We supply robots to builders of parcel-sorting cells, who fit them into their own machines. They want one six-axis arm, complete with its stand and a vacuum gripper, to lift parcels from a chute to a belt.

1. Volume is 1,000 a year. Works cost is to be at most 15,000 euros, without the control cabinet.
2. Payload is 25 kg at the tool flange, gripper included. Reach is 1,831 mm from the first axis to the wrist centre.
3. With our gripper it lifts padded mailers and parcels up to 5 kg. It must pick straight down at 1.6 m from the first axis, at any height from 0.8 to 1.3 m above the floor.
4. The arm swings through at least 300° about its stand. Each axis, moving alone, reaches 180°/s, and each of the three wrist axes 360°/s.
5. It returns to a point within ±0.5 mm.
6. It stands on no more than 700 mm square of floor and weighs no more than 450 kg complete.
7. Customers' own grippers must fit: 76 mm outside pilot, eight M5 on a 64 mm circle, a 5 mm dowel 30.5 mm from the axis, and a clear 50 mm bore. Some customers will bolt the arm to their own frames, with four M16 on a 290 mm square.
8. Our 400 V servo cabinet feeds it. Motor power, encoder lines and compressed air (7 bar, 14 mm hose) all enter at the back of the foot.
9. It works two shifts indoors, in cardboard dust, behind a fence, to ISO 10218-1. If power fails no axis may drop, and it restarts without homing.
10. The maker is a general machine works with milling, turning, sheet metal, welding, plastics forming and moulding, printing, painting and electronics assembly. Foundries, forges, gear cutters, heat treaters and the usual catalogue suppliers are within reach.

# The design

**What 25 kg at full stretch asks**

The shoulder sits 75 mm ahead of the first axis. The lower arm is 840 long, and the wrist centre lies 890 forward and 215 up from the elbow. That gives 75 + 840 + √(890² + 215²) = 1,831 mm.

Stretched level, the payload alone puts 25 × 9.81 × 1.85 = 454 N m on J2. With the arm's own weight I estimate 1,340 N m, and 480 N m on J3. These must lie inside the continuous ratings, because the arm works two shifts.

**Height of the stand**

The cups end 380 mm below the wrist centre, so picks at 0.8 to 1.3 m put the wrist at 1.18 to 1.68 m. With the arm on the floor, its shoulder is at 425, and the wrist gets out only to 75 + √(1,756² − 1,255²) = 1,303 mm at the upper height. A 900 mm pedestal lifts the shoulder to 1,325, and the worst reach becomes 1,794 mm.

The column is a sawn 320 × 8 pipe. J2's peak of 3,600 N m tilts its top by 0.15 mrad, or 0.28 mm at full reach. A 219 × 8 pipe would give 0.9 mm. The 600 mm floor plate spreads four M20 anchors on a 520 square.

**A waist with cables through it**

A motor on the J1 axis would be simplest, but it blocks the only protected way up for the harness. So J1 has a hollow cycloidal reducer with a 58 mm bore pipe through it, and the motor stands 105 mm to the side on a 25:80 spur pair.

That pair goes ahead of the 35.75:1 reducer. Its 0.2 mm of backlash on an 80 mm radius then becomes 0.13 mm at the wrist. After the reducer it would be 4.6 mm.

**Shoulder and elbow on one side**

The lower arm hangs on one side of turret and elbow. A fork would need a second bearing across the harness's path. J2 and J3 have their motors on the axis behind 125:1 and 101:1 cycloidal reducers, whose own bearings carry the joints. The harness goes round the outside of each joint: under the lower arm, into its hollow along J2, and out along J3.

| Axis | Motor × ratio × efficiency | Continuous / peak, N m | Speed |
|---|---|---|---|
| J1 | 13 × 114.4 × 0.85 = 1,264, held to the reducer's 980 | 980 / 2,450 | 210°/s |
| J2 | 13 × 125 × 0.85 | 1,380 / 3,600 | 210°/s |
| J3 | 6 × 101 × 0.85 | 510 / 1,400 | 265°/s |
| J4 | 1.6 × 68.4 × 0.7 | 76 / 140 | 420°/s |
| J5 | 1.6 × 66.5 × 0.7 | 74 / 140 | 420°/s |
| J6 | 1.6 × 39.9 × 0.7 | 44 / 72 | 720°/s |

J1 lifts no weight and only turns inertia. With about 210 kg m² at full stretch, its peak reaches 210°/s in 0.31 s.

**A wrist that stays hollow**

Three motors at the elbow with concentric shafts through the forearm would fill the space that the air tubes need. Instead, two motors lie inside the forearm, on either side of a 45 mm hose pipe. Hypoid pinions end 44 mm or more short of their ring gear's axis, so J4 stays open in the middle, and one mesh gives up to 36:1. J6 runs through a cross shaft on the J5 axis and an 18:30 bevel pair to a flange with a 50 mm bore.

The cost aim decides that J4, J5 and J6 share one 500 W motor size, one 20:38 spur pair and one pinion bearing set. That makes 3,000 of each gear a year.

**Where iron is allowed**

J2 has about 40 N m in hand, which is less than 5 kg at the elbow. Elbow housing, forearm, wrist housing and head are therefore aluminium A356. So is the turret. The lower arm is ductile iron with 7 mm walls: it needs stiffness, and much of its weight lies near the shoulder. The base is cast iron, as its weight loads no axis.

All seven are sand castings, because the cable rooms need cores. Bearing and reducer seats are milled afterwards. Both J5 bearing seats are one plain bore finished in one pass, so they line up.

Most flat parts are laser-cut, and the J4 spindle, the hubs and the retainers are turned from C45. Gears are hobbed or milled in 16MnCr5 and case-hardened; the J1 pair is then honed and the bevel pair lapped outside. The two cable covers are vacuum-formed ABS, since at 1,000 a year a cheap forming tool for each suits the cost aim better than an injection mould.

**Stopping a runaway axis**

J2 and J3 have cast lugs with urethane pads between them. At J1 the energy is about ½ × 210 × 3.67² = 1,400 J. A soft steel pin bends at about 1,900 N m and takes it up in 42° of bend, then is renewed. That holds only with the motor off. The lug meets the pin about 50 mm below its socket and 183 mm from the axis, so the pin holds J1 back with 1,900 / 0.05 × 0.183 = 6,950 N m. A motor still driving at its peak takes 2,450 of that, and the bend grows to 42 × 6,950 / 4,500 = 65°. Beyond about 50° the pin slips over its lug, so J1 needs a stronger stop as well. At J2 the 25 kg alone bring ½ × 25 × 1.85² × 3.67² = 576 J onto one 14 cm³ pad, more than urethane can take up. J2 and J3 need stops that yield too, sized for all that moves, which may cost some of their range.

**Picking mailers**

A mailer may cover only some cups, and a shared vacuum would then leak away. Each of the six 38 mm cups has its own ejector, filter and vacuum switch. At 0.6 bar a cup holds 68 N. Lifting 5 kg at 1 g takes 98 N, so three sealed cups still hold twice that. Swinging asks more: at 1.6 m and 210°/s the parcel pulls outward with 5 × 3.67² × 1.6 = 108 N, and at a friction of 0.5 that takes 108 / 0.5 + 49 = 265 N of suction, over three cups' 204. J2 swings the parcel as hard. With J3 in the same sense the forearm turns at 475°/s and the pull is 5 × (0.84 × 3.67² + 0.92 × 8.29²) = 373 N, which takes 373 / 0.5 + 49 = 795 N; all six cups hold 408. So the controller limits the whole arm's speed and acceleration by the number of cups that the cell reports as holding, which costs cycle time. The cups stay facing down, and at that friction the worst direction takes 5 × √(2² + 1²) = 11.2 N for each m/s². The parcel gets at most 4.5 m/s² on three to five cups, which takes 49 + 50 = 99 N, and 13.5 m/s² on six, which takes 49 + 151 = 200 N. Both are just under half of what the cups hold. With fewer than three the pick is tried again. These limits are set before the first parcel is swung. An emergency stop may brake harder and throw the parcel, so the fence must be one that catches it.

**Bought parts, cables and hoses**

Motors, reducers, hypoid sets, bearings, seals, connectors and the vacuum terminal are bought. Every motor has a spring brake and an absolute encoder, backed by four cells at the base panel. Encoder cables are screened, as they share the passage with motor power.

The wrist leads pass J4 in a fixed bush round the hose pipe, and a loose coil ahead of it takes up the turn. The six vacuum tubes have 1,440 mm between ties to share the twist of J4 and J6. From the turret on, the main air hose runs outside the arm, as do the valve cables, where they are easy to change.

**Building and servicing it**

The top plate is welded to the column, then faced, tapped and reamed; floor plate and gussets are welded on after that. The J1 reducer is built into the turret, which is lowered over the cable pipe and bolted to the base from below. J2, lower arm, J3 and elbow follow, then the J4 spindle, the forearm, and the wrist with its motors already on. The harness is drawn in before the covers close. Old grease from J1, J2 and J3 drains through outside plugs with nothing taken off, and the forearm's lid opens onto the wrist motors' plugs and the front of the J4 coil.

**Check against the brief**

1. Cost: not costed. The works cost has to be added up against the 15,000 euros before release. Shared wrist drives and formed covers serve it.
2. Payload and reach: 1,831 mm met. Holding 25 kg at the flange is to be tested: by estimate it asks 1,340 of J2's 1,380 N m continuous and 480 of J3's 510, a thin margin. Both sums are to be redone with the weights of the first parts. J3's reserve lets the load's centre lie only 0.12 m beyond the flange at full stretch.
3. Picking at 1.6 m: met, 1,794 mm at the worst height. Grip on padded mailers is to be tested.
4. Swing and speed: met, 340°, and at least 210°/s and 420°/s. The arm runs slower with a parcel, even on all six cups: at 1.6 m J1 may turn at √(13.5 / 1.6) = 2.9 rad/s, or 166°/s, and on three cups at 96°/s. That is under the 180°/s asked. Whether the buyer wants that speed with a parcel on is still to be asked; it would take more or larger cups. J5 and J6 together at full speed could ask 6,460 rpm of a 5,000 rpm motor, so the controller slows the two together to keep it within 5,000.
5. Repeatability: to be tested.
6. Floor and mass: met, 600 mm square and about 380 kg.
7. Flange and foot patterns: met, with a 76 mm pilot, eight M5 on a 64 mm circle, a 5 mm dowel at 30.5 mm and a 50 mm bore clear from the flange back to the head's slot, which is 49 mm wide at its narrowest; the foot takes four M16 on a 290 mm square.
8. Supplies at the back of the foot: met for motor power, encoders and air. The valve cables do not pass the foot; they come to the arm in a slack loop beside the turret, and whether that follows the whole 340° is to be tested.
9. Dust sealing and two-shift heating: to be tested. Conformity to the standard: missed by J2's and J3's stops, and J1's is too weak while its motor drives; otherwise to be tested. J2's brake must hold 1,340 / 125 = 10.7 N m and J3's 480 / 101 = 4.8 N m, also to be tested. No brake torque is specified yet, so it has to go into the motors' order. Restart without homing: met by the backed encoders. Four C cells of about 7 Ah feed six of them at 0.1 mA each for 7 / 0.0006 = 11,700 h, or 16 months without power.

Weak spots that stay open:
- At the ends of J1's range the thicker bundle twists 170° each way in 420 mm, which is to be tested.
- The J4 coil flexes as on a 32 mm radius, where 36 is usual. The vacuum tubes flex as on 25 with J5 at −140°, where 30 is usual. The coil needs more length or J4 a shorter range, and J5's −140° end must come in until the tubes have their 30.
- This gripper meets the wrist fork at 112° of J5. The model still allows 140°, so the controller must stop J5 short of 112° while this gripper is on.
- At J2's forward end the lower arm passes the turret's rim by 2.8 mm, both as cast. The first castings are to be checked there. Sand castings commonly vary by about 2 mm either way, which on two of them can close the gap, so arm or rim needs a deeper relief or a milled face.
- The turret's thick J1 motor pad and the floor by its grease plug are to be radiographed on the first castings.

**Weak stops**

The model that follows still has the plain pads at J2 and J3, and at J1 the pin that a driving motor can force past its lug. For each new stop I have to work out the energy of all that moves with the motor still driving, the force that lugs and reducer bear, the stroke, and the range that is left. The new stops hold up its release.

design.py (build123d, millimetres) builds the pieces and their assembly, and ends with product, the parts list, where each made piece names the folder of its shop programs. Its other words: bodies: what moves as one, the first standing still; joins: how the copies of a body hold; joints: a tree, each at 0 in the pose drawn; couples: gears, screws, belts and cables; order: each copy with the way it comes from, and how far; show: about six seconds of the product at work; stands: false if it is held, hung or bolted down; mounted: what a wall, door or bench holds; yearly: how many are made in a year; spec: the ratings, loads, sizes and flows of such a product; drives: what moves each axis; tools: tool points with their payload; harnesses: wires and cables with their ends, holds and runs, cut to length; tolerances: datums, sizes and fits that matter, by piece. Part 1 of 5:

FILE: design.py
"""Six-axis parcel-picking robot, 25 kg and 1,831 mm, with its pedestal, valve unit and vacuum gripper."""

import math
from bisect import bisect
from collections import namedtuple
from functools import cache
from itertools import accumulate

from build123d import *


# ---------------------------------------------------------------- axes and pose
SHOULDER_X, SHOULDER_Z = 75, 425
ARM_LENGTH = 840
ELBOW_RISE = 215
WRIST_X = 890
FLANGE_X = 90
J1_ANGLE, J2_ANGLE, FOREARM_DIP = 28, 40, 36
J3_ANGLE, J5_ANGLE = FOREARM_DIP - J2_ANGLE, 90 - FOREARM_DIP

# ---------------------------------------------------------------- standard parts and units
Metric = namedtuple("Metric", "pitch clearance head counterbore key")
METRIC = {3: Metric(0.5, 3.4, 5.5, 6, 2.5), 4: Metric(0.7, 4.5, 7, 8, 3), 5: Metric(0.8, 5.5, 8.5, 10, 4), 6: Metric(1, 6.6, 10, 11, 5),
          8: Metric(1.25, 9, 13, 14, 6), 10: Metric(1.5, 11, 16, 17, 8), 12: Metric(1.75, 13.5, 18, 20, 10), 16: Metric(2, 18, 24, 26, 14)}
Plug = namedtuple("Plug", "pitch length")
PLUGS, PLUG_THREAD = {8: Plug(1, 8), 12: Plug(1.5, 10)}, 12  # DIN 906
LEAD_IN = 0.5
EDGE_BREAK = 0.4  # on cut edges that a hand meets; the small sheet pieces are tumbled instead
SLIP = 0.04  # comes off every pilot
DOWEL_SLIP = 0.03  # the piece that slides over a dowel is reamed with the stock oversize reamer
PRESS = 0.02  # interference of a bearing ring
CLAMP_GAP = 0.5  # stays open under the stiff retainers and flanges of J4 and J6, so that the screws bear on the ring
SHIM = 0.5  # the shims that set each gear mesh are chosen at assembly, within 0.3 of this
STOCK = 3  # on cast faces that are machined
DRAFT = 1.5

# Servo motors; key: width, and reach from the axis; sealed: with round IP67 sockets, for a motor in the open
Motor = namedtuple("Motor", "size pilot pilot_h pcd screw flange stator brake cap shaft shoulder tip key sealed")
LARGE = Motor(130, 110, 6, 145, 8, 12, 178, 62, 38, 24, 18, 72, (8, 15), True)
MEDIUM = Motor(100, 80, 6, 115, 6, 10, 130, 50, 32, 19, 8, 55, (6, 12), True)
SMALL = Motor(60, 50, 3, 70, 4, 7, 85, 35, 22, 9, 15, 26.5, (3, 5.7), False)
SMALL_SEALED = SMALL._replace(sealed=True)

# Cycloidal reducers, from the seat of the case's flange: "sunk" into the housing, "reach" out to the carrier's face
Reducer = namedtuple("Reducer", "d flange pilot sunk case reach carrier bore case_pcd case_n case_m out_pcd out_n out_m")
J1_REDUCER = Reducer(250, 22, 200, 10, 70, 80, 170, 82, 228, 12, 10, 135, 9, 12)
J2_REDUCER = Reducer(238, 19, 202, 62, 19, 25, 170, 42, 220, 16, 8, 120, 12, 12)
J3_REDUCER = Reducer(183, 17, 154, 46, 17, 24, 126, 36, 168, 16, 6, 88, 9, 10)
CARRIER_SINK = 4
# A carrier is centred by its pilot and clocked by a diamond pin, whose lands bear only along the bolt circle
CARRIER_PIN_D, CARRIER_PIN_SHANK, CARRIER_PIN_HEAD, CARRIER_PIN_LAND, CARRIER_PIN_PLAY = 8, 10, 10, 1.5, 0.03
REDUCER_FIT = 0.02  # an h7 pilot in an H7 seat; seats wider than the boring head are finish-milled with a spring pass
J1_THROAT, J2_THROAT, J3_THROAT = 70, 46, 38  # the seats of motor and reducer are cut true to this bore between them
J1_MODULE, J1_PINION_TEETH, J1_WHEEL_TEETH = 2, 25, 80
J1_BACKLASH, SPUR_BACKLASH, BEVEL_BACKLASH = 0.1, 0.04, 0.025  # come off the teeth of each gear; the J1 pair runs free with its centres 0.27 too close
CENTRE_BEARING, CENTRE_RELIEF = (80, 100, 10), 94  # 6816; its shoulder is relieved, and touches the outer ring only
SPUR_MODULE, SPUR_PINION_TEETH, SPUR_WHEEL_TEETH = 1, 20, 38
SPUR_CENTRES = SPUR_MODULE * (SPUR_PINION_TEETH + SPUR_WHEEL_TEETH) / 2
BEVEL_MODULE, BEVEL_PINION_TEETH, BEVEL_WHEEL_TEETH, BEVEL_WIDTH = 2.5, 18, 30, 8
FLUTES, FLUTE_D, FLUTE_PCD = 10, 5, 22.6  # the J6 cross shaft's spline, milled because a hob has no room to run out
HYPOID_TEETH = {"J4": (2, 72), "J5": (2, 70), "J6": (5, 63)}
HYPOID_OFFSET, HYPOID_D, HYPOID_WIDTH = 22, 122, 12
HYPOID_PINION_R, HYPOID_ADDENDUM, HYPOID_DEDENDUM, HYPOID_HEAD_L = 7, 0.8, 1.1, 16
HYPOID_GAP = HYPOID_PINION_R - HYPOID_ADDENDUM  # from a pinion's axis to the tips of its ring gear
PINION_BEARING, NEEDLE_BEARING, CROSS_BEARING = (12, 37, 12), (18, 24, 12), (20, 42, 15)  # 7301 B, HK 1812, 32004 X
NEEDLE_PRESS = 0.03  # a drawn cup's seat in light alloy is R6

# Hard stops: at J2 and J3 cast lugs, with a urethane pad in compression between them
J1_RANGE, J2_RANGE, J3_RANGE = (-170, 170), (-100, 160), (-190, 80)
J1_OVERRUN, J2_OVERRUN, J3_OVERRUN = 1, 1, 2  # degrees from the end of the range to the stop
STOP_PAD, STOP_LUG_W, STOP_TURN = (50, 20, 14), 30, 20  # the lower arm's two lugs stand STOP_TURN degrees toward its back
J1_PIN_D, J1_PIN_TIP, J1_PIN_Z, J1_PIN_THREAD = 30, 18, 210, 18
J1_SOCKET_Z, J1_SOCKET_L, J1_SOCKET_D, J1_SOCKET_ROOF, J1_PIN_ROOM = 272, 66, 64, 10, (36, 100, 16)
J1_STOP_R, J1_STOP_TURN, J1_LUG_Z, J1_LUG_DRAFT = 183, 10, 227, 5

# ---------------------------------------------------------------- pedestal
PEDESTAL_H = 900
COLUMN_D, COLUMN_WALL = 320, 8
FLOOR_PLATE, FLOOR_PLATE_T, ANCHOR_GRID = 600, 20, 520
TOP_PLATE_T = 22
PEDESTAL_HOLE = 240
GUSSET_W, GUSSET_H, GUSSET_T = 180, 240, 10

# ---------------------------------------------------------------- base, from its mounting face
FOOT, FOOT_R, FOOT_T, FOOT_GRID = 343, 45, 22, 290
BASE_D, BASE_LIP_Z, BASE_H = 312, 152, 228
DECK_UNDER, DECK_TOP = 80, 104
BOX_X, BOX_W, BOX_H = -200, 176, 208
PANEL_W, PANEL_H, PANEL_T, PANEL_Z = 164, 190, 4, 103
PIPE_D, PIPE_BORE = 65, 58

# ---------------------------------------------------------------- turret, from the base's mounting face
TURRET_D, TURRET_UNDER, TURRET_PARTING, TURRET_TOP = 322, 231, 256, 296
J1_CASE_Z = DECK_TOP - CARRIER_SINK + J1_REDUCER.reach
WELL_D, WELL_Z, DISH_Z = 74, 238, 260
J1_MOTOR_BEARING, J1_MOTOR_Z, J1_COLLAR_Z = 132, 270, TURRET_TOP + 6
J1_CENTRES = J1_MODULE * (J1_PINION_TEETH + J1_WHEEL_TEETH) / 2
CHEEK_R, J2_CASE_Y, J2_MOTOR_Y = 143, -130, -44
J2_STOP_R = 148
SNOUT_X, SNOUT_Y, SNOUT_BORE, SNOUT_SCREWS = -3, -247, 32, 50

# ---------------------------------------------------------------- lower arm, from J2 toward J3
# rows: along, front, back, inner and outer side (toward -y), fullness, parting
ARM_PARTING, ARM_WALL = 174, 7
ARM_ROWS = [(x, *sides, (3.6, 4.5), ARM_PARTING) for x, *sides in [
    (-110, -110, 110, 155, 238), (40, -112, 112, 155, 239), (110, -102, 121, 155, 240), (200, -70, 144, 155, 240), (300, -38, 162, 152, 238),
    (400, -18, 170, 143, 232), (500, -10, 168, 134, 222), (600, -15, 152, 130, 212), (700, -42, 122, 130, 208), (780, -74, 95, 130, 207),
    (924, -84, 84, 130, 206)]]
ARM_ENDS = dict(start=(110, "z"), end=(84, "z"))
J2_FACE_Y, J2_FLOOR_Y, J2_MOUTH_Y, J2_MOUTH_D = -151, -173, -243, 150
J3_FACE_Y, J3_FLOOR_Y, J3_MOUTH_Y, J3_MOUTH_D = -125, -144, -211, 114
HATCH_X, HATCH_Z, HATCH_Y, HATCH_L, HATCH_W = 450, 78, -128, 150, 96

# ---------------------------------------------------------------- elbow, from J3 along the forearm
# rows: along, bottom, top, far and near side (toward -y), fullness, parting
ELBOW_ROWS = [(x, *sides, (5, 3.5), 0) for x, *sides in [
    (-102, -102, 102, -26, 100), (30, -98, 102, -30, 100), (90, -74, 102, -46, 98), (150, -40, 112, -58, 92), (205, 4, 150, -62, 82),
    (250, 58, 185, -58, 70), (290, 135, 215, -40, 46)]]
ELBOW_ENDS = dict(start=(102, "z"))
DRUM_ROWS = [(160, 116, 338, -90, 90, 2.5, 0), (222, 118, 334, -90, 90, 2.4, 0), (262, 126, 316, -86, 86, 2.2, 0), (303, 135, 295, -80, 80, 2, 0)]
DRUM_REAR, DRUM_FRONT = 165, 298
J4_BEARING_X, J4_BEARING = 284, (100, 140, 16)
J4_REAR_TRACK = 95
J4_LEDGE, J4_TRACK = 126, 110  # housing and retainer clamp the outer ring on like ledges; the inner ring's shoulders are as wide as the seal's track
J3_CASE_Y = J3_FACE_Y - CARRIER_SINK + J3_REDUCER.reach
J3_MOTOR_Y = -38
J3_STOP_R = 124
SPOUT_X, SPOUT_Z, SPOUT_Y = 228, 88, -215
VALVE_PAD_X, VALVE_PAD_Y, VALVE_PAD_Z = 45, -30, 106
J4_BULKHEAD, J4_CHAMBER, J4_PINION_X = 219, 236, 247
J4_SLANT, J4_PAD, J4_HOUSING_T = 30, 104, 46

# ---------------------------------------------------------------- forearm and wrist, on the J4 axis from above J3
# rows: along, width, bottom, top, corner radius
FOREARM_ROOT, FOREARM_END, FOREARM_WALL = 320, 700, 5
FOREARM_ROWS = [(320, 150, -73, 73, 69), (345, 156, -71, 72, 60), (380, 174, -66, 71, 42), (420, 192, -62, 70, 29), (470, 200, -60, 68, 24),
                (540, 200, -60, 65, 23), (620, 200, -60, 62, 22), (704, 200, -58, 58, 22)]
LID_X, LID_Z, LID_L, LID_W, LID_T = 550, -63, 240, 158, 3
WRIST_ROWS = [(696, 200, -58, 58, 22), (740, 198, -55, 55, 24), (790, 190, -54, 54, 26), (840, 174, -58, 58, 24), (890, 166, -66, 66, 20)]
PRONG_R, PRONG_IN, PRONG_OUT, THROAT_X = 74, 53, 88, 750
PINION_Y = 69
WRIST_MOTOR_LEAN = 14  # of the line from pinion to motor
MOTOR_PLATE_W, MOTOR_PLATE_H, MOTOR_PLATE_R, MOTOR_PLATE_T = 189, 104, 20, 10
THROAT_BORE, FLANGE_BORE = 57, 50
# The hoses run in a closed pipe from the elbow to the wrist; the wrist motors' leads pass J4 outside it, in a sleeve that stands still
FOREARM_PIPE_D, PASSAGE, J4_BORE = 45, 42, 76
FOREARM_NECK = (187, 76, 7.5)  # the two wrist motors pass it
# One plain bore runs through both prongs, so that the two J5 bearings are in line. Each stands between its hub's shoulder and a shimmed clamp ring.
J5_SEAL_Y, J5_BEARING_Y, WRIST_BEARING, J5_TRACK = 53.5, 57, (70, 86, 8), 75
COVER_PCD, HUB_PCD, HUB_PILOT = 136, 59, 50
GASKET_T, GASKET_SQUEEZED = 1, 0.8

# ---------------------------------------------------------------- head, from the wrist centre toward the flange
HEAD_D, HEAD_SIDE, HEAD_FRONT, HEAD_SLOT_X, CHEEK_END = 108, 51.5, 72, 11, 40
J6_BEARING_X = 61
RETAINER_PCD, FLANGE_D, FLANGE_PCD, TOOL_PCD = 95, 76, 61, 64

# ---------------------------------------------------------------- covers
CABLE_PLATE_T, COVER_H, COVER_WALL, COVER_EDGE = 5, 46, 3, 22
Outline = namedtuple("Outline", "head tail length flank")
SHOULDER_OUTLINE = Outline(87, 40, math.hypot(SNOUT_X - SHOULDER_X, TURRET_PARTING - SHOULDER_Z), 600)
ELBOW_OUTLINE = Outline(80, 40, math.hypot(SPOUT_X, SPOUT_Z), 420)

# ---------------------------------------------------------------- valve unit and gripper
BRACKET_X, BRACKET_TOP, BRACKET_TOE, BRACKET_W, BRACKET_T = -48, 280, 125, 120, 6
FILTER_Z, FILTER_PITCH = (213, 255), 38
GRIPPER_W, GRIPPER_D, GRIPPER_T = 172, 110, 10
POST_GRID, POST_D, POST_L = (118, 84), 10, 130
CUP_PLATE_W, CUP_GRID, STEM_L, CUP_H = 140, (44, 50), 112, 30

# ---------------------------------------------------------------- where the links stand
TURRET = Pos(0, 0, PEDESTAL_H)
BASE = TURRET * Rot(0, 0, -J1_ANGLE)
FLOOR = Rot(0, 0, -J1_ANGLE)
ARM = TURRET * Pos(SHOULDER_X, 0, SHOULDER_Z) * Rot(0, J2_ANGLE - 90, 0)
ELBOW = ARM * Pos(ARM_LENGTH, 0, 0) * Rot(0, 90 + J3_ANGLE, 0)
FORE = ELBOW * Pos(0, 0, ELBOW_RISE)
HEAD = FORE * Pos(WRIST_X, 0, 0) * Rot(0, J5_ANGLE, 0)
TOOL = HEAD * Pos(FLANGE_X, 0, 0) * Rot(0, -90, 0)


# ================================================================ faces and patterns
def up(z, x=0, y=0):
    return Plane((x, y, z), (1, 0, 0), (0, 0, 1)).location


def down(z, x=0, y=0):
    return Plane((x, y, z), (1, 0, 0), (0, 0, -1)).location


def near(y, x=0, z=0):
    return Plane((x, y, z), (1, 0, 0), (0, -1, 0)).location


def far(y, x=0, z=0):
    return Plane((x, y, z), (1, 0, 0), (0, 1, 0)).location


def fore(x, z=0, y=0):
    return Plane((x, y, z), (0, 1, 0), (1, 0, 0)).location


def aft(x, z=0, y=0):
    return Plane((x, y, z), (0, 1, 0), (-1, 0, 0)).location


def polar(r, angle):
    return r * math.cos(math.radians(angle)), r * math.sin(math.radians(angle))


def ring(pcd, n, staggered=False):
    return [polar(pcd / 2, 360 * (k + staggered / 2) / n) for k in range(n)]


def grid(dx, dy, nx=2, ny=2):
    return [((i - (nx - 1) / 2) * dx, (j - (ny - 1) / 2) * dy) for j in range(ny) for i in range(nx)]


def motor_holes(m):
    return ring(m.pcd, 4, staggered=True)


def case_holes(r):
    return ring(r.case_pcd, r.case_n, staggered=True)


def output_holes(r):
    return ring(r.out_pcd, r.out_n, staggered=True)


def output_dowel(r):
    return [(r.out_pcd / 2, 0)]


def moved(place, points):
    return [tuple((place * Pos(*p)).position)[:2] for p in points]


# ================================================================ machined features
# A feature lies on a face whose z points out of the metal. size: a diameter, or (width, height, corner radius).
# It runs from "top" down to "depth" under the face; "clear" is the size that is open before it is cut.
Feature = namedtuple("Feature", "kind points size depth top clear")
CENTRE = [(0, 0)]
FACING_H = STOCK + 5


def faced(size, depth=0, clear=0, at=CENTRE, high=FACING_H):
    return Feature("face", at, size, depth, depth - high, clear)


def seat(size, depth, top=0, clear=0, at=CENTRE):
    return Feature("seat", at, size, depth, top, clear)


def in_line(size, depth, top):
    """A seat that is roughed from its own side, and bored in one pass with the one opposite."""
    return Feature("line", CENTRE, size, depth, top, 0)


def pocket(size, depth, top=0, clear=0, at=CENTRE):
    return Feature("pocket", at, size, depth, top, clear)


def spigot(d, depth, around, top=0):
    return Feature("spigot", CENTRE, around, depth, top, d)


def drilled(points, d, depth, top=0):
    return Feature("drill", points, d, depth, top, 0)


def sunk(points, d, depth, top=0):
    return Feature("sink", points, d, depth, top, 0)


def reamed(points, d, depth, top=0):
    return Feature("ream", points, d, depth, top, 0)


def tapped(points, m, depth, top=0):
    return Feature("tap", points, m, depth, top, 0)


def passing(points, m, depth, top=0):
    return drilled(points, METRIC[m].clearance, depth, top)


def carrier_pin_hole(r):
    return reamed(output_dowel(r), CARRIER_PIN_D, CARRIER_SINK + CARRIER_PIN_SHANK, CARRIER_SINK)


def tap_drill(f):
    """Diameter and depth of the hole under a thread."""
    return round(f.size - METRIC[f.size].pitch + 0.01, 1), f.depth + 2 * METRIC[f.size].pitch


def grease_way(m, length):
    """A drilled passage, with a fine thread for a plug in its mouth."""
    return Feature("way", CENTRE, m, length, -4, 0)


def ream_drill(f):
    """Diameter and depth of the hole that a reamer follows."""
    return round(f.size - (0.2 if f.size <= 13 else 0.5), 1), f.depth + 0.6


def spun(points):
    return Solid.revolve(Face(Wire.make_polygon([(r, 0, z) for r, z in points])), 360, Axis.Z)


def removed_by(f):
    """What one hole, seat or pocket takes away."""
    if isinstance(f.size, tuple):
        outline = Face.make_rect(*f.size[:2], Plane.XY.offset(-f.depth))
        return Solid.extrude(outline.fillet_2d(f.size[2], outline.vertices()), (0, 0, f.depth - f.top + 1))
    r, top = f.size / 2, 1 - f.top
    point = math.tan(math.radians(31 if f.kind == "way" else 20))
    if f.kind == "spigot":
        inner = f.clear / 2
        return spun([(inner - LEAD_IN, top), (inner - LEAD_IN, -f.top), (inner, -f.top - LEAD_IN), (inner, -f.depth), (r, -f.depth), (r, top)])
    if f.kind in ("tap", "ream", "way"):
        core, deep = (f.size - PLUGS[f.size].pitch, f.depth) if f.kind == "way" else (tap_drill if f.kind == "tap" else ream_drill)(f)
        wide = PLUG_THREAD if f.kind == "way" else f.depth
        return spun([(0, top), (r, top), (r, -wide), (core / 2, -wide), (core / 2, -deep), (0, -deep - core / 2 * point)])
    mouth = [(r + LEAD_IN, top), (r + LEAD_IN, -f.top), (r, -f.top - LEAD_IN)] if f.kind in ("seat", "line") else [(r, top)]
    return spun([(0, top), *mouth, (r, -f.depth), (0, -f.depth - r * point * (f.kind == "drill"))])


def machine(work):
    """Cuts the features of each (face, features) out of the piece that is being built."""
    add([face * Pos(*p) * removed_by(f) for face, features in work for f in features for p in f.points], mode=Mode.SUBTRACT)


# ================================================================ turned shapes and teeth
def contour(start, steps, inside=False, edge=LEAD_IN):
    """Points (r, z) along steps of (diameter, z where it ends), with a chamfer on every corner that stands out; a rise of hundredths is a ramp."""
    way, points = -1 if inside else 1, []
    for k, (d, end) in enumerate(steps):
        rises = [way * (d - steps[i][0]) / 2 if 0 <= i < len(steps) else 9 for i in (k - 1, k + 1)]
        points += [(d / 2 - way * edge, start), (d / 2, start + edge)] if rises[0] > edge else [(d / 2, start + edge * (0 < rises[0] < 0.1))]
        points += [(d / 2, end - edge), (d / 2 - way * edge, end)] if rises[1] > edge else [(d / 2, end - edge * (0 < rises[1] < 0.1))]
        start = end
    return points


Turned = namedtuple("Turned", "outside inside")


def stepped(start, outside, inside=()):
    return Turned(contour(start, outside), contour(start, inside, inside=True) or [(0, start), (0, outside[-1][1])])


def turn(shape):
    with BuildSketch(Plane.XZ) as half:
        Polygon(*shape.outside, *shape.inside[::-1], align=None)
    revolve(half.sketch, Axis.Z)


def disc(d, z0, z1, mode=Mode.ADD, at=CENTRE):
    with Locations(*[(x, y, (z0 + z1) / 2) for x, y in at]):
        Cylinder(d / 2, z1 - z0, mode=mode)


def hexagon(flats, z0, z1, mode=Mode.ADD):
    with BuildSketch(Plane.XY.offset(z0)) as outline:
        RegularPolygon(flats / 2, 6, major_radius=False)
    extrude(outline.sketch, z1 - z0, mode=mode)


def slab(w, h, r, z0, z1, at=Pos(), taper=0, mode=Mode.ADD):
    """A block with round corners from z0 to z1, which narrows on its way by the angle taper."""
    less = abs(z1 - z0) * math.tan(math.radians(taper))
    with BuildSketch(Plane(at * Pos(0, 0, z0))) as foot:
        RectangleRounded(w, h, r)
    if not taper:
        return extrude(foot.sketch, z1 - z0, mode=mode)
    with BuildSketch(Plane(at * Pos(0, 0, z1))) as top:
        RectangleRounded(w - 2 * less, h - 2 * less, r - less)
    return loft([foot.sketch, top.sketch], ruled=True, mode=mode)


def boss(d, z0, z1, at=Pos(), taper=DRAFT, mode=Mode.ADD):
    """A drafted round boss or hollow that starts at z0 and is d across where it ends, at z1."""
    add(at * spun([(0, z0), (d / 2 + abs(z1 - z0) * math.tan(math.radians(taper)), z0), (d / 2, z1), (0, z1)]), mode=mode)


def keyway(key, z0, z1, mode=Mode.SUBTRACT):
    """DIN 6885: the slot of a hub, or with Mode.ADD the key in its shaft."""
    reach = key[1] + 0.2 * (mode == Mode.SUBTRACT)
    with Locations((reach / 2, 0, (z0 + z1) / 2)):
        Box(reach, key[0], z1 - z0, mode=mode)


PRESSURE = math.radians(20)


def half_tooth(module, teeth, r, backlash):
    """Half the angle that an involute tooth takes at radius r."""
    pitch = module * teeth / 2
    roll = math.acos(min(pitch * math.cos(PRESSURE) / r, 1))
    return (math.pi * module / 2 - backlash) / (2 * pitch) + math.tan(PRESSURE) - PRESSURE - math.tan(roll) + roll


def spur_teeth(module, teeth, z0, z1, backlash=SPUR_BACKLASH):
    """Cuts the gaps of a spur gear that has a tooth on +x."""
    pitch = module * teeth / 2
    root, tip = pitch - 1.25 * module, pitch + 1.2 * module
    start = max(root, pitch * math.cos(PRESSURE))
    flank = [polar(r, math.degrees(math.pi / teeth - half_tooth(module, teeth, r, backlash))) for r in (root, start, (start + tip) / 2, tip)]
    with BuildSketch(Plane.XY.offset(z0)) as gap:
        with BuildLine():
            for side in (1, -1):
                points = [(x, side * y) for x, y in flank]
                ThreePointArc(*points[1:])
                if start > root:
                    Line(*points[:2])
            for x, y in (flank[0], flank[3]):
                Line((x, y), (x, -y))
        make_face()
    one = Solid.extrude(gap.sketch.face(), (0, 0, z1 - z0))
    add([Rot(0, 0, 360 * (k + 0.5) / teeth) * one for k in range(teeth)], mode=Mode.SUBTRACT)


Bevel = namedtuple("Bevel", "teeth mate")
BEVEL_PINION, BEVEL_WHEEL = Bevel(BEVEL_PINION_TEETH, BEVEL_WHEEL_TEETH), Bevel(BEVEL_WHEEL_TEETH, BEVEL_PINION_TEETH)
BEVEL_CONE = BEVEL_MODULE * math.hypot(*BEVEL_PINION) / 2
BEVEL_TOE = 1 - BEVEL_WIDTH / BEVEL_CONE
BEVEL_TIP, BEVEL_ROOT = 0.8 * BEVEL_MODULE, -1.1 * BEVEL_MODULE  # stub teeth, whose gaps take a ball mill


def on_bevel(gear, height, across=0.0, share=1.0):
    """A point of a straight bevel gear with its apex at the origin and its teeth toward +z: height over the pitch cone, share of the cone's length."""
    cone = math.atan2(gear.teeth, gear.mate)
    return Vector(BEVEL_CONE * math.sin(cone) + height * math.cos(cone), across, height * math.sin(cone) - BEVEL_CONE * math.cos(cone)) * share


def bevel_flank(gear, count):
    """Points from root to tip of one flank of the gap on +x, at the heel."""
    virtual = gear.teeth * math.hypot(*gear) / gear.mate
    points = []
    for k in range(count):
        height = BEVEL_ROOT + (BEVEL_TIP + 0.3 - BEVEL_ROOT) * k / (count - 1)
        half = math.pi / virtual - half_tooth(BEVEL_MODULE, virtual, BEVEL_MODULE * virtual / 2 + height, BEVEL_BACKLASH)
        points.append(on_bevel(gear, height).rotate(Axis.Z, math.degrees(half * virtual / gear.teeth)))
    return points


def bevel_rim(gear):
    """The blank's outline (r, z) over the teeth, from the heel to the toe."""
    corners = [on_bevel(gear, BEVEL_TIP), on_bevel(gear, BEVEL_TIP, share=BEVEL_TOE)]
    return [(round(p.X, 2), round(p.Z, 2)) for p in corners]


BEVEL_FACETS = 7


def bevel_gaps(gear):
    """The angles of the gaps: the pinion has one on +x, the wheel a tooth."""
    return [360 * (k + (gear.teeth > gear.mate) / 2) / gear.teeth for k in range(gear.teeth)]


def bevel_teeth(gear):
    flank = bevel_flank(gear, BEVEL_FACETS)
    outline = flank + [Vector(p.X, -p.Y, p.Z) for p in flank[::-1]]
    gap = Solid.make_loft([Wire.make_polygon([p * share for p in outline]) for share in (0.6, 1.3)], ruled=True)
    add([Rot(0, 0, angle) * gap for angle in bevel_gaps(gear)], mode=Mode.SUBTRACT)


# ================================================================ sculpted bodies
def section(x, y0, y1, z0, z1, n, mid, slope):
    """The outline across X at x: y0 to y1 wide at height mid, z0 to z1 high; n is its fullness above and below. Both halves lean in by slope."""
    y, half, edges = (y0 + y1) / 2, (y1 - y0) / 2, []
    for high, power in zip((z1 - mid, z0 - mid), n):
        lean = min(slope * abs(high), 0.6 * half)
        turns = [k * math.pi / 400 for k in range(401)]
        rise = [abs(math.sin(t)) ** (2 / power) if 0 < k < 400 else 0 for k, t in enumerate(turns)]
        fine = [Vector(x, y + (half - lean * r) * math.copysign(abs(math.cos(t)) ** (2 / power), math.cos(t)), mid + high * r) for t, r in zip(turns, rise)]
        run = [0, *accumulate((b - a).length for a, b in zip(fine, fine[1:]))]
        spots = [(bisect(run, s := run[-1] * k / 12) - 1, s) for k in range(1, 12)]
        points = [fine[0], *(fine[i] + (fine[i + 1] - fine[i]) * ((s - run[i]) / (run[i + 1] - run[i])) for i, s in spots), fine[-1]]
        ways = [Vector(0, -lean, way * high).normalized() * (run[-1] / 12) for way in (1, -1)]
        edges.append(Edge.make_spline(points, ways, parameters=list(range(13)), scale=False))
    return Wire(edges)


def barrel_end(row, depth):
    """Rows that close a body with a drafted barrel about Z."""
    x, y0, y1, z0, z1, n, mid = row
    y, out = (y0 + y1) / 2, []
    for f in (0.12, 0.2, 0.3, 0.4, 0.5, 0.6, 0.7, 0.8, 0.87, 0.93, 0.97, 0.99, 1):
        fz = 1 - (1 - f) ** 4 * 1.3
        out.append((x + depth * (1 - math.sqrt(1 - f * f)), y + (y0 - y) * f, y + (y1 - y) * f, mid + (z0 - mid) * fz, mid + (z1 - mid) * fz, n, mid))
    return out


def even(rows, count):
    """Rows at even steps, on curves that pass through the given ones and never overshoot them."""
    steps = [math.hypot(b[0] - a[0], max(abs(v - u) for u, v in zip(a[1:5], b[1:5]))) for a, b in zip(rows, rows[1:])]
    rates = [[(v - u) / h for u, v in zip(a, b)] for a, b, h in zip(rows, rows[1:], steps)]
    slopes = [rates[0], *([2 * p * q / (p + q) if p * q > 0 else 0 for p, q in zip(a, b)] for a, b in zip(rates, rates[1:])), rates[-1]]
    out = []
    for i in range(count):
        s, k = i * sum(steps) / (count - 1), 0
        while k < len(steps) - 1 and s > steps[k]:
            s, k = s - steps[k], k + 1
        t, h = s / steps[k], steps[k]
        out.append([(1 + 2 * t) * (1 - t) ** 2 * a + t * (1 - t) ** 2 * h * p + t * t * (3 - 2 * t) * b + t * t * (t - 1) * h * q
                    for a, b, p, q in zip(rows[k], rows[k + 1], slopes[k], slopes[k + 1])])
    return out


def body(rows, wall=0.0, start=None, end=None, count=36):
    """A smooth solid along X that is drawn from its mould along Y; with wall, the room inside it."""
    slope = lambda k, i: (rows[min(k + 1, len(rows) - 1)][i] - rows[max(k - 1, 0)][i]) / (rows[min(k + 1, len(rows) - 1)][0] - rows[max(k - 1, 0)][0])
    laid = [(r[0], *(r[i] + wall * math.hypot(1, slope(k, i)) * (1 if i % 2 else -1) for i in range(1, 5)), *r[5:]) for k, r in enumerate(rows)]
    if start:
        laid = barrel_end((laid[0][0] + wall, *laid[0][1:]), start[0] - wall) + laid[1:]
    if end:
        laid = laid[:-1] + barrel_end((laid[-1][0] - wall, *laid[-1][1:]), wall - end[0])[::-1]
    laid = even([(*r[:5], *(r[5] if isinstance(r[5], tuple) else (r[5], r[5])), r[6]) for r in laid], count)
    pairs = [(laid[max(k - 1, 0)], laid[min(k + 1, count - 1)]) for k in range(count)]
    steep = [min(math.hypot(1, max(abs(b[1] - a[1]), abs(b[2] - a[2])) / (b[0] - a[0])), 4) for a, b in pairs]
    return Solid.make_loft([Plane.XZ * section(*r[:5], r[5:7], r[7], math.tan(math.radians(DRAFT)) * s) for r, s in zip(laid, steep)])


def drafted(plane, width, bottom, top, radius=0):
    """A rectangle whose sides lean in above and below its x axis, the parting."""
    lean = math.tan(math.radians(DRAFT))
    side = [(width / 2 + bottom * lean, bottom), (width / 2, 0), (width / 2 - top * lean, top)]
    with BuildSketch(plane) as outline:
        Polygon(*side, *[(-y, z) for y, z in side[::-1]], align=None)
        if radius:
            fillet([v for v in outline.vertices() if abs(v.Y) > 1], radius)
    return outline.sketch


def gabled(solid, pull=Plane.XZ):
    """The solid with draft on its two ends across X; the pull is the y axis of that plane."""
    ends = [v.X for v in solid.vertices()]
    outline = drafted(pull.shift_origin(((min(ends) + max(ends)) / 2, 0, 0)), max(ends) - min(ends) - 0.2, -150, 150).face()
    return (solid & Solid.extrude(Pos(pull.z_dir * -400) * outline, pull.z_dir * 800)).solid()


def beam(rows, wall=0.0, count=12):
    """A smooth solid along X with round-cornered sections, drawn from its mould along Z; with wall, the room inside it."""
    return Solid.make_loft([drafted(Plane.YZ.offset(x), width - 2 * wall, bottom + wall, top - wall, radius - wall).face().outer_wire()
                            for x, width, bottom, top, radius in even(rows, count)])


# ================================================================ base
PANEL = aft(BOX_X, PANEL_Z)
PANEL_HOLES = grid(PANEL_W - 14, PANEL_H / 2 - 8, 2, 3)
FOOT_HOLES = grid(FOOT_GRID, FOOT_GRID)
FOOT_DOWELS = [(105, FOOT_GRID / 2), (-105, -FOOT_GRID / 2)]
FOOT_DOWEL_DEPTH, FOOT_DOWEL_H = 14, 10  # both pins are shut in between blind holes
J1_LUG = Rot(0, 0, J1_STOP_TURN) * Pos(-J1_STOP_R, 0)
J1_PIN_AT_LUG = J1_PIN_TIP + (J1_PIN_D - J1_PIN_TIP) * (J1_LUG_Z - J1_PIN_Z) / (J1_SOCKET_Z - J1_PIN_Z)
J1_LUG_W = round(2 * J1_STOP_R * math.sin(math.radians(180 - J1_RANGE[1] - J1_OVERRUN)) - J1_PIN_AT_LUG)
# Old grease leaves by a groove under the reducer, between two of its screws, and through the deck to a plug in the outer wall
J1_CARRIER, J1_SUMP_Y, J1_DRAIN_Y, J1_DRAIN_Z, DRAIN = Rot(0, 0, 10), 68, 163, 89, 12
J1_DRAIN = far(J1_DRAIN_Y, 0, J1_DRAIN_Z)
BASE_CLAMP, EARTH_STUD, DRAINS = (-108, 0), (-100, 52), [polar(120, angle) for angle in (0, 105, -105)]
GREASE = 8  # thread of the grease plugs
BASE_WORK = [
    (down(0), [faced((2 * FOOT - 220, FOOT + 50, 41), clear=250), passing(FOOT_HOLES, 16, FOOT_T + 4), reamed(moved(down(0), FOOT_DOWELS), 10, FOOT_DOWEL_H + 0.3)]),
    (down(DECK_UNDER), [faced(164, clear=50), sunk([BASE_CLAMP, EARTH_STUD], 32, 0, -STOCK - 1), tapped([BASE_CLAMP, EARTH_STUD], 5, 12)]),
    (J1_CARRIER * down(DECK_UNDER), [passing(output_holes(J1_REDUCER), 12, 30)]),
    (up(BASE_H), [faced(BASE_D + 30, clear=280)]),
    (up(DECK_TOP), [faced(186, clear=50), seat(J1_REDUCER.carrier, CARRIER_SINK, clear=50), pocket(71, CARRIER_SINK + 4, CARRIER_SINK, 50),
                    pocket((15, 48, 7), CARRIER_SINK + 3, CARRIER_SINK, at=[(0, J1_SUMP_Y - 16)]), sunk([(0, J1_SUMP_Y)], 12, DECK_TOP - J1_DRAIN_Z + 2, CARRIER_SINK + 3),
                    seat(PIPE_D, DECK_TOP - DECK_UNDER + 1, CARRIER_SINK + 4, 50)]),
    (J1_CARRIER * up(DECK_TOP), [carrier_pin_hole(J1_REDUCER)]),
    (up(FOOT_T), [sunk(FOOT_HOLES, 32, 0, -STOCK)]),
    (PANEL, [faced((BOX_W + 70, BOX_H + 70, 41)), tapped(PANEL_HOLES, 5, 10)]),
]
BASE_HOLES = [(J1_DRAIN, [grease_way(DRAIN, J1_DRAIN_Y - J1_SUMP_Y)])]


@cache
def base_outside():
    with BuildPart() as base:
        slab(FOOT, FOOT, FOOT_R, -STOCK, FOOT_T + 2, taper=DRAFT)
        for z, side, radius in ((FOOT_T, 334, 50), (70, 329, 104), (115, 325, 146), (BASE_LIP_Z, 322, 160)):
            with BuildSketch(Plane.XY.offset(z)):
                RectangleRounded(side, side, radius)
        loft()
        for x, y in FOOT_HOLES:  # scoops over the holding-down screws
            boss(62, BASE_H, FOOT_T + 2, Pos(x, y), taper=3, mode=Mode.SUBTRACT)
        boss(BASE_D, BASE_LIP_Z - 10, BASE_H + STOCK)
        slab(120, BOX_W + 4, 8, -STOCK, BOX_H, Pos(BOX_X + 54, 0), taper=1.1)
        slab(50, J1_LUG_W, 2, J1_LUG_Z, BOX_H - 4, J1_LUG * Pos(11, 0), taper=-J1_LUG_DRAFT)
    return base.part


@cache
def base_room():
    """The cable room under the deck, and the connector box."""
    with BuildPart() as box:
        slab(PANEL_W - 30, PANEL_H - 20, 12, 30, -56, PANEL, taper=DRAFT)
        disc(BASE_D, DECK_UNDER - STOCK, BASE_H, Mode.SUBTRACT)
    with BuildPart() as room:
        slab(310, 310, 128, -30, DECK_UNDER - STOCK, taper=DRAFT)
        fillet(room.edges().group_by(Axis.Z)[-1], 10)
        add(box.part)
        slab(PANEL_W - 36, 48, 12, -20, -70, aft(BOX_X, 45), taper=DRAFT)
    return room.part


@cache
def base_cup():
    """The room round the J1 reducer."""
    with BuildPart() as cup:
        boss(292, BASE_H + 10, DECK_TOP + STOCK, taper=1.1)
        fillet(cup.edges().sort_by(Axis.Z)[0], 10)
        boss(56, DECK_TOP + 10, DECK_UNDER - STOCK - 1, taper=2)
    return cup.part


def make_base():
    with BuildPart() as base:
        add(base_outside())
        add([base_room(), base_cup()], mode=Mode.SUBTRACT)
        machine(BASE_WORK + BASE_HOLES)
        disc(7, DECK_UNDER - 10, DECK_TOP + 10, Mode.SUBTRACT, DRAINS)
    return base.part


# ================================================================ turret
J1_CASE = Rot(0, 0, J1_MOTOR_BEARING + 180 / J1_REDUCER.case_n) * down(J1_CASE_Z)
J1_CASE_HOLES = case_holes(J1_REDUCER)[1:]  # the pinion takes the place of the first
J1_MOTOR_SEAT = Rot(0, 0, J1_MOTOR_BEARING) * up(J1_MOTOR_Z, J1_CENTRES)
J2_CASE = near(J2_CASE_Y, SHOULDER_X, SHOULDER_Z)
J2_MOTOR_SEAT = far(J2_MOTOR_Y, SHOULDER_X, SHOULDER_Z)
SNOUT = near(SNOUT_Y, SNOUT_X, TURRET_PARTING)
SNOUT_HOLES, SNOUT_FLAT = ring(SNOUT_SCREWS, 2), 33.2
# Behind its head the snout slopes like a roof, so that the lower arm crushes its stop pads before it comes to it
SNOUT_HEAD, SNOUT_SLOPES = 36, [(-45, 118), (28, 36), (28, -DRAFT)]  # where each slope crosses the parting, and the angle that it faces
J1_SOCKET = down(J1_SOCKET_Z, *polar(J1_STOP_R, J1_STOP_TURN))
J1_SOCKET_TOP = J1_SOCKET * down(-J1_SOCKET_L - J1_SOCKET_ROOF)
# The harness arches from the well into a grommet that grips it, and a funnel leads it down into the snout
TUNNEL_MOUTH, TUNNEL_MOUTH_D, TUNNEL_WALL, FUNNEL = near(-39, SNOUT_X, 267), 44, 8, ((-140, 0), (-121, 7), (-107, 7))
# Behind the J2 stop lug and the deck's rim the cheek's wall is cored back, so that it is little thicker there than where it is fed
LUG_RELIEFS, LUG_RELIEF_DEPTH = [((192, 44, 14), (44, 273)), ((60, 50, 14), (-12, 293))], 16
# The J1 motor's pad is thicker than the deck; it is fed through a boss in the dish on each side, where the rim meets its collar
FEED_BOSSES, FEED_BOSS_D = [polar(134, J1_MOTOR_BEARING + side * 43) for side in (-1, 1)], 44
J1_GREASE, J2_GREASE = [(75, -5)], [(0, -84)]
TURRET_CLAMPS = [(52, 42), (-100, -17)]
RIM_PAD, RIM_PAD_R, RIM_PAD_DRAFT = Rot(0, 0, 226), TURRET_D / 2 + 2, 3  # carries the air hose
TURRET_DRAINS = [polar(133, angle) for angle in (-30, -70, -205)]  # they also hold the casting down
TURRET_HOLES = [(down(TURRET_UNDER), [drilled(TURRET_DRAINS, 7, 36)])]
CHEEK_FLAT, CHEEK_FLAT_Z = (220, 60, 20), 138  # for the vise
# The cheek's two faces: where each stands at the parting, and its draft. The lower arm's stop lug and pads pass the near one, and all are left as cast,
# so it stands over 3 back from them
CHEEK_FACES = [(J2_CASE_Y - 7, 1.1), (J2_MOTOR_Y + 9, -DRAFT)]
TURRET_WORK = [
    (J1_CASE, [faced(300, clear=180), seat(J1_REDUCER.pilot, 12, clear=186), faced(172, 37, clear=60, high=5), seat(CENTRE_BEARING[1], 48, 37, 60),
               pocket(CENTRE_RELIEF, 49, 48, 60), seat(80, 55.5, 49, 60), seat(J1_THROAT, 61, 55.5, 60), tapped(J1_CASE_HOLES, 10, 21)]),
    (J1_SOCKET, [pocket(J1_PIN_ROOM, 0, TURRET_UNDER - J1_SOCKET_Z), sunk(CENTRE, J1_PIN_D, J1_SOCKET_L)]),
    (J1_SOCKET_TOP, [sunk(CENTRE, 18, 0, -STOCK), passing(CENTRE, 8, J1_SOCKET_ROOF + 2)]),
    (J1_MOTOR_SEAT, [faced((134, 134, 12), clear=44, high=5), seat(LARGE.pilot, 8, clear=44), pocket(58, 78, 8, 44), tapped(motor_holes(LARGE), 8, 16)]),
    (up(DISH_Z), [sunk(J1_GREASE + TURRET_CLAMPS, 32, 2, -2), tapped(J1_GREASE, GREASE, 24, 2), tapped(TURRET_CLAMPS, 5, 12, 2)]),
    (J2_CASE, [faced(J2_REDUCER.d + 6, clear=186), seat(J2_REDUCER.pilot, J2_REDUCER.sunk + 2, clear=186), faced(190, J2_REDUCER.sunk + 2, high=5),
               seat(J2_THROAT, J2_MOTOR_Y - J2_CASE_Y + 7, J2_REDUCER.sunk + 2), tapped(case_holes(J2_REDUCER), 8, 18), faced(CHEEK_FLAT, at=[(0, CHEEK_FLAT_Z)], high=3)]),
    (SNOUT, [faced((100, 84, 26)), pocket((24, 50, 11), 32, at=[(-SNOUT_FLAT - 12, 0)]), tapped(SNOUT_HOLES, 5, 12)]),
    (J2_MOTOR_SEAT, [faced((136, 136, 12)), seat(LARGE.pilot, 8), seat(55, 16, 8), tapped(motor_holes(LARGE), 8, 15),
                     sunk(J2_GREASE, 24, 0, -6), tapped(J2_GREASE, GREASE, 26), faced(CHEEK_FLAT, at=[(0, -CHEEK_FLAT_Z)], high=3)]),
]


def stop_faces(first, last, inner, outer):
    """The corners of a lug that the arm's pads meet when the arm's own lug stands at the angle first or last; inner and outer are measured along that lug."""
    aside = STOP_LUG_W / 2 + STOP_PAD[1]
    return moved(Rot(0, 0, first), [(inner, aside), (outer, aside)]) + moved(Rot(0, 0, last), [(outer, -aside), (inner, -aside)])


def j2_stop_lug():
    """It stands on the cheek under the reducer, runs down into the deck, and ends 3 short of the pads' cast seat on the arm."""
    a, b, c, d = stop_faces(90 + STOP_TURN - J2_RANGE[0] + J2_OVERRUN, 90 + STOP_TURN - J2_RANGE[1] - J2_OVERRUN, 110, J2_STOP_R + STOP_PAD[0] / 2)
    with BuildPart() as lug:
        with BuildSketch(Plane(J2_CASE)):
            Polygon(a, b, (b[0], TURRET_PARTING - SHOULDER_Z), (c[0], TURRET_PARTING - SHOULDER_Z), c, d, align=None)
            Circle(J2_REDUCER.d / 2 + 5, mode=Mode.SUBTRACT)
            Rectangle(2 * CHEEK_R, 194, mode=Mode.SUBTRACT)  # a flat on its horn, for the vise
        extrude(amount=J2_CASE_Y - J2_FACE_Y)
    return lug.part


def j1_stop_socket():
    """The boss of the stop pin; the buttress ties it to deck and cheek."""
    with BuildPart() as socket:
        boss(J1_SOCKET_D, TURRET_PARTING, J1_SOCKET_TOP.position.Z + 1, Pos(*polar(J1_STOP_R, J1_STOP_TURN)))
        fillet(socket.edges().sort_by(Axis.Z)[-1], 5)
    return socket.part


def cable_snout():
    """It leads the harness under the lower arm."""
    with BuildPart() as snout:
        extrude(drafted(Plane(SNOUT).offset(STOCK), 68, -23, 23, 20), -130)
        for x, angle in SNOUT_SLOPES:
            slab(200, 200, 4, 0, 12, SNOUT * Pos(x, 0) * Rot(0, 0, angle) * fore(0, -SNOUT_HEAD - 100), taper=-45, mode=Mode.SUBTRACT)
    return snout.part

@cache
def turret_outside():
    r = TURRET_D / 2
    with BuildPart() as cheek:
        with BuildSketch(Plane(near(0, SHOULDER_X, SHOULDER_Z))):
            x, z = polar(CHEEK_R, DRAFT)
            drop = SHOULDER_Z - TURRET_PARTING
            foot = x + (z + drop) * math.tan(math.radians(DRAFT))
            with BuildLine():
                ThreePointArc((x, z), (0, CHEEK_R), (-x, z))
                Polyline((-x, z), (-foot, -drop), (foot, -drop), (x, z))
            make_face()
        extrude(amount=150)
        with BuildSketch(Plane(fore(-100, TURRET_PARTING))):
            low, high = ([(y + h * math.tan(math.radians(draft)), h) for y, draft in CHEEK_FACES] for h in (-40, 330))
            Polygon(*low, *high[::-1], align=None)
        extrude(amount=400, mode=Mode.INTERSECT)
        fillet([e for e in cheek.edges() if e.center().Z > TURRET_PARTING + 1 and e.center().Y > J2_MOTOR_Y], 18)
        fillet([e for e in cheek.edges() if e.center().Z > TURRET_PARTING + 1 and e.center().Y < J2_CASE_Y], 6)
        under = cheek.faces().sort_by(Axis.Z)[0]
        chin = Pos(0, 0, TURRET_UNDER + 1 - TURRET_PARTING) * under.scale(0.8, about=(20, J2_MOTOR_Y, TURRET_PARTING))
        loft([under, chin], ruled=True)
    with BuildPart() as turret:
        with BuildSketch(Plane.XZ) as deck:
            Polygon((0, J1_CASE_Z - STOCK), (125, J1_CASE_Z - STOCK), (126.5, TURRET_UNDER), (r - 4, TURRET_UNDER), (r, TURRET_PARTING),
                    (r - 3, TURRET_TOP), (r - 20, TURRET_TOP), (r - 24, DISH_Z), (0, DISH_Z), align=None)
            fillet([v for v in deck.vertices() if v.X > 1 and v.Y > TURRET_PARTING], 8)
        revolve(axis=Axis.Z)
        slab(70, 66, 14, TURRET_TOP + 2, DISH_Z + 8, RIM_PAD * Rot(0, 0, -26) * Pos(r - 10, 0), taper=15, mode=Mode.SUBTRACT)  # notch for the air hose
        add(cheek.part)
        for z, w, length in ((TURRET_UNDER + 2, 14, 96), (TURRET_PARTING, 26, 126), (340, 22.8, 100), (500, 16.6, 34)):  # buttress ahead of the J2 motor
            with BuildSketch(Plane.XY.offset(z)):
                with Locations((SHOULDER_X + 86, J2_MOTOR_Y - 30 + length / 2)):
                    RectangleRounded(w, length, w / 3)
        loft(ruled=True)
        add([j1_stop_socket(), j2_stop_lug()])
        slab(20, 40, 4, TURRET_PARTING, TURRET_UNDER + 1, RIM_PAD * Pos(RIM_PAD_R - 10, 5), taper=RIM_PAD_DRAFT)
        pad = J1_MOTOR_SEAT * Pos(0, 0, -J1_MOTOR_Z)
        for at in FEED_BOSSES:
            boss(FEED_BOSS_D, TURRET_PARTING, J1_COLLAR_Z, Pos(*at))
        slab(112, 164, 26, TURRET_PARTING, J1_COLLAR_Z, pad * Pos(26, 0), taper=3)
        slab(112, 164, 26, TURRET_PARTING, TURRET_UNDER + 1, pad * Pos(26, 0), taper=20)
        boss(71, TURRET_UNDER + 4, J1_CASE_Z - 2, pad)
        slab(LARGE.size + 1, LARGE.size + 1, 14, TURRET_PARTING, TURRET_TOP, pad, taper=DRAFT)
        slab(144, 144, 16, TURRET_TOP + 10, J1_MOTOR_Z + STOCK, pad, taper=3, mode=Mode.SUBTRACT)
        add(cable_snout())
    return turret.part


@cache
def turret_gear_room():
    """The J1 gear chamber, the cable well over it, the tunnel to the snout and the hollow foot of the cheek."""
    with BuildPart() as foot:
        slab(254, 150, 14, 22, 82, J2_CASE * Rot(180, 0, 0) * Pos(-4, 101))
        add(J2_CASE * Solid.make_cylinder(J2_REDUCER.case_pcd / 2 + 8, 100, Plane.XY.offset(-100)), mode=Mode.SUBTRACT)
    with BuildPart() as vault:
        add(spun([(59, J1_CASE_Z + 20), (93, J1_CASE_Z + 20), (110, WELL_Z - 16), (110, WELL_Z + 2), (61, WELL_Z + 2)]))
        fillet(vault.edges().filter_by(GeomType.CIRCLE).filter_by_position(Axis.Z, WELL_Z - 20, WELL_Z + 3), 8)
        add(SNOUT * Solid.make_cylinder(SNOUT_BORE / 2 + 8, -SNOUT_Y, Plane.XY.offset(SNOUT_Y)), mode=Mode.SUBTRACT)
    with BuildPart() as room:
        add(spun([(0, 140), (95, 140), (97, J1_CASE_Z), (96, J1_CASE_Z + 16), (87, J1_CASE_Z + 34), (32, J1_CASE_Z + 34), (32, WELL_Z), (WELL_D / 2, WELL_Z),
                  (WELL_D / 2 + 1, TURRET_PARTING), (WELL_D / 2 - 3, 310), (0, 310)]))
        add(J1_MOTOR_SEAT * spun([(0, -79), (24, -79), (26, -14), (52, -14), (51, 20), (0, 20)]))
        add([foot.part, vault.part])
        for size, at in LUG_RELIEFS:
            slab(*size, 0, LUG_RELIEF_DEPTH, near(FUNNEL[-1][0], *at), taper=30)
        add(SNOUT * Solid.make_cylinder(SNOUT_BORE / 2, -24 - SNOUT_Y, Plane.XY.offset(SNOUT_Y + 54)))
        r = TUNNEL_MOUTH_D / 2
        add(TUNNEL_MOUTH * spun([(0, -25), (r + 4, -25), (r + 4, 0), (r, 0), (r, TUNNEL_WALL), (r + 4, TUNNEL_WALL), (r + 4, TUNNEL_WALL + 8), (0, TUNNEL_WALL + 8)]))
        for y, flare in FUNNEL:
            with BuildSketch(Plane(near(y, SNOUT_X, TURRET_PARTING + flare))):
                Circle(SNOUT_BORE / 2 - 0.5 + flare)
        loft(ruled=True)
    return room.part


def turret_reducer_room():
    return J2_CASE * spun([(0, 1 - J2_REDUCER.sunk), (J2_REDUCER.pilot / 2 - 5, 1 - J2_REDUCER.sunk), (J2_REDUCER.pilot / 2 - STOCK, 20), (0, 20)])


def make_turret():
    with BuildPart() as turret:
        add(turret_outside())
        add([turret_gear_room(), turret_reducer_room()], mode=Mode.SUBTRACT)
        machine(TURRET_WORK + TURRET_HOLES)
    return turret.part


J1_PIN_OUT = J1_SOCKET_Z - J1_PIN_Z
J1_PIN = Turned([*contour(-J1_SOCKET_L, [(J1_PIN_D - 0.1, 0)], edge=1)[:2], (J1_PIN_D / 2 - 0.05, 0), (J1_PIN_TIP / 2, J1_PIN_OUT - 0.5), (J1_PIN_TIP / 2 - 0.5, J1_PIN_OUT)],
                [(0, -J1_SOCKET_L), (0, J1_PIN_OUT)])
J1_PIN_WORK = [(down(-J1_SOCKET_L), [tapped(CENTRE, 8, J1_PIN_THREAD)])]


def make_j1_stop_pin():
    with BuildPart() as pin:
        turn(J1_PIN)
        machine(J1_PIN_WORK)
    return pin.part


# ================================================================ lower arm
J2_FACE, J3_FACE = far(J2_FACE_Y), far(J3_FACE_Y, ARM_LENGTH)
J2_FLOOR, J3_FLOOR = near(J2_FLOOR_Y), near(J3_FLOOR_Y, ARM_LENGTH)
J2_MOUTH, J3_MOUTH = near(J2_MOUTH_Y), near(J3_MOUTH_Y, ARM_LENGTH)
HATCH = far(HATCH_Y, HATCH_X, HATCH_Z)
HATCH_HOLES = grid(HATCH_L - 20, HATCH_W - 20)
HATCH_RIM_T = 8  # the hatch's rim is cored from behind, so that it freezes with the wall, and is tapped through
ARM_BOSS_D = 16  # under the harness's bracket and the earth screw
ARM_STOPS = [J2_FACE * Rot(0, 0, -STOP_TURN) * Pos(J2_STOP_R, 0, -3), J3_FACE * Rot(0, 0, 180 + STOP_TURN) * Pos(J3_STOP_R, 0, -4)]
PADS, PAD_HOLES = grid(0, STOP_LUG_W + STOP_PAD[1], 1, 2), grid(30, 0, 2, 1)
STOP_HOLES = [hole for at in PADS for hole in moved(Pos(*at), PAD_HOLES)]
FIXTURE_HOLES, ARM_CLAMP = ring(44, 2, staggered=True), HATCH * Pos(0, 0, -70)  # the holes hold the casting down, and are then plugged for good
# Grease goes in beside each motor and passes the reducer into a sump (diameter, depth) under its carrier.
# From there a passage leads between two screws to a plug in the outside of the hub
J2_SUMP, J3_SUMP = (90, 16), (60, 14)
J2_OUTLET, J3_OUTLET = J2_FACE * Rot(0, 0, -150) * fore(107, -14), J3_FACE * Rot(0, 0, -40) * fore(78, -11)
ARM_HOLES = [(J2_OUTLET, [grease_way(GREASE, 63)]), (J3_OUTLET, [grease_way(GREASE, 49)])]
CHAFE_SEAT, CHAFE_PAD, CHAFE_PAD_T = near(-239, 95, 84) * Rot(0, 0, 15), (44, 24, 6), 4  # where the air hose brushes the arm
ARM_EARTH = ARM_CLAMP * Pos(33, 0)
HOSE_PADS = [near(-239, 280, 112), near(-213, 604, 104), near(-213, 575, 133)]
ARM_WORK = [
    (J2_FACE, [faced(200, clear=60), seat(J2_REDUCER.carrier, CARRIER_SINK, clear=60), passing(output_holes(J2_REDUCER), 12, 28, CARRIER_SINK),
               carrier_pin_hole(J2_REDUCER)]),
    (J3_FACE, [faced(156, clear=60), seat(J3_REDUCER.carrier, CARRIER_SINK, clear=60), passing(output_holes(J3_REDUCER), 10, 25, CARRIER_SINK),
               carrier_pin_hole(J3_REDUCER)]),
    *[(stop, [tapped(STOP_HOLES, 4, 9)]) for stop in ARM_STOPS],
    (HATCH, [faced((HATCH_L + 24, HATCH_W + 24, 26)), tapped(HATCH_HOLES, 5, 10)]),
    *[(pad, [faced(44, high=5), tapped(CENTRE, 5, 11)]) for pad in (ARM_CLAMP, ARM_EARTH)],
    *[(pad, [faced(44, high=5), tapped(CENTRE, 5, 20)]) for pad in HOSE_PADS],
    (J2_MOUTH, [faced(J2_MOUTH_D + 40, clear=J2_MOUTH_D - 10)]),
    (J3_MOUTH, [faced(J3_MOUTH_D + 40, clear=J3_MOUTH_D - 10)]),
    (J2_FLOOR, [sunk(output_holes(J2_REDUCER), 22, 0, -STOCK)]),
    (J3_FLOOR, [sunk(output_holes(J3_REDUCER), 19, 0, -STOCK)]),
]


@cache
def arm_outside():
    with BuildPart() as arm:
        add(body(ARM_ROWS, **ARM_ENDS, count=56))
        for face, reducer, (sump, depth) in ((J2_FACE, J2_REDUCER, J2_SUMP), (J3_FACE, J3_REDUCER, J3_SUMP)):
            boss(reducer.carrier + 14, -20, STOCK, face)
            boss(sump, 10, -depth, face, taper=12, mode=Mode.SUBTRACT)
        for outlet in (J2_OUTLET, J3_OUTLET):
            slab(22, 20, 3, 9, -10, outlet * far(0, z=-9), taper=-3)
        for stop in ARM_STOPS:  # a seat for two pads, and the lug between them
            with BuildSketch(Plane(stop).offset(-10)):
                Rectangle(STOP_PAD[0] + 6, STOP_LUG_W + 2 * STOP_PAD[1] + 6)
            extrude(amount=10, taper=10)
            with BuildSketch(Plane(stop)):
                RectangleRounded(STOP_PAD[0], STOP_LUG_W, 3)
            extrude(amount=STOP_PAD[2], taper=1.1)
        boss(J2_MOUTH_D + 20, -34, STOCK, J2_MOUTH, taper=12)
        boss(J3_MOUTH_D + 20, -24, STOCK, J3_MOUTH, taper=12)
        for pad in HOSE_PADS:
            boss(18, -12, 2, pad, taper=12)
        slab(*[size + 2 for size in CHAFE_PAD], 0, -16, CHAFE_SEAT, taper=-12)
        slab(HATCH_L + 12, HATCH_W + 12, 18, -30, STOCK, HATCH, taper=8)
    return arm.part
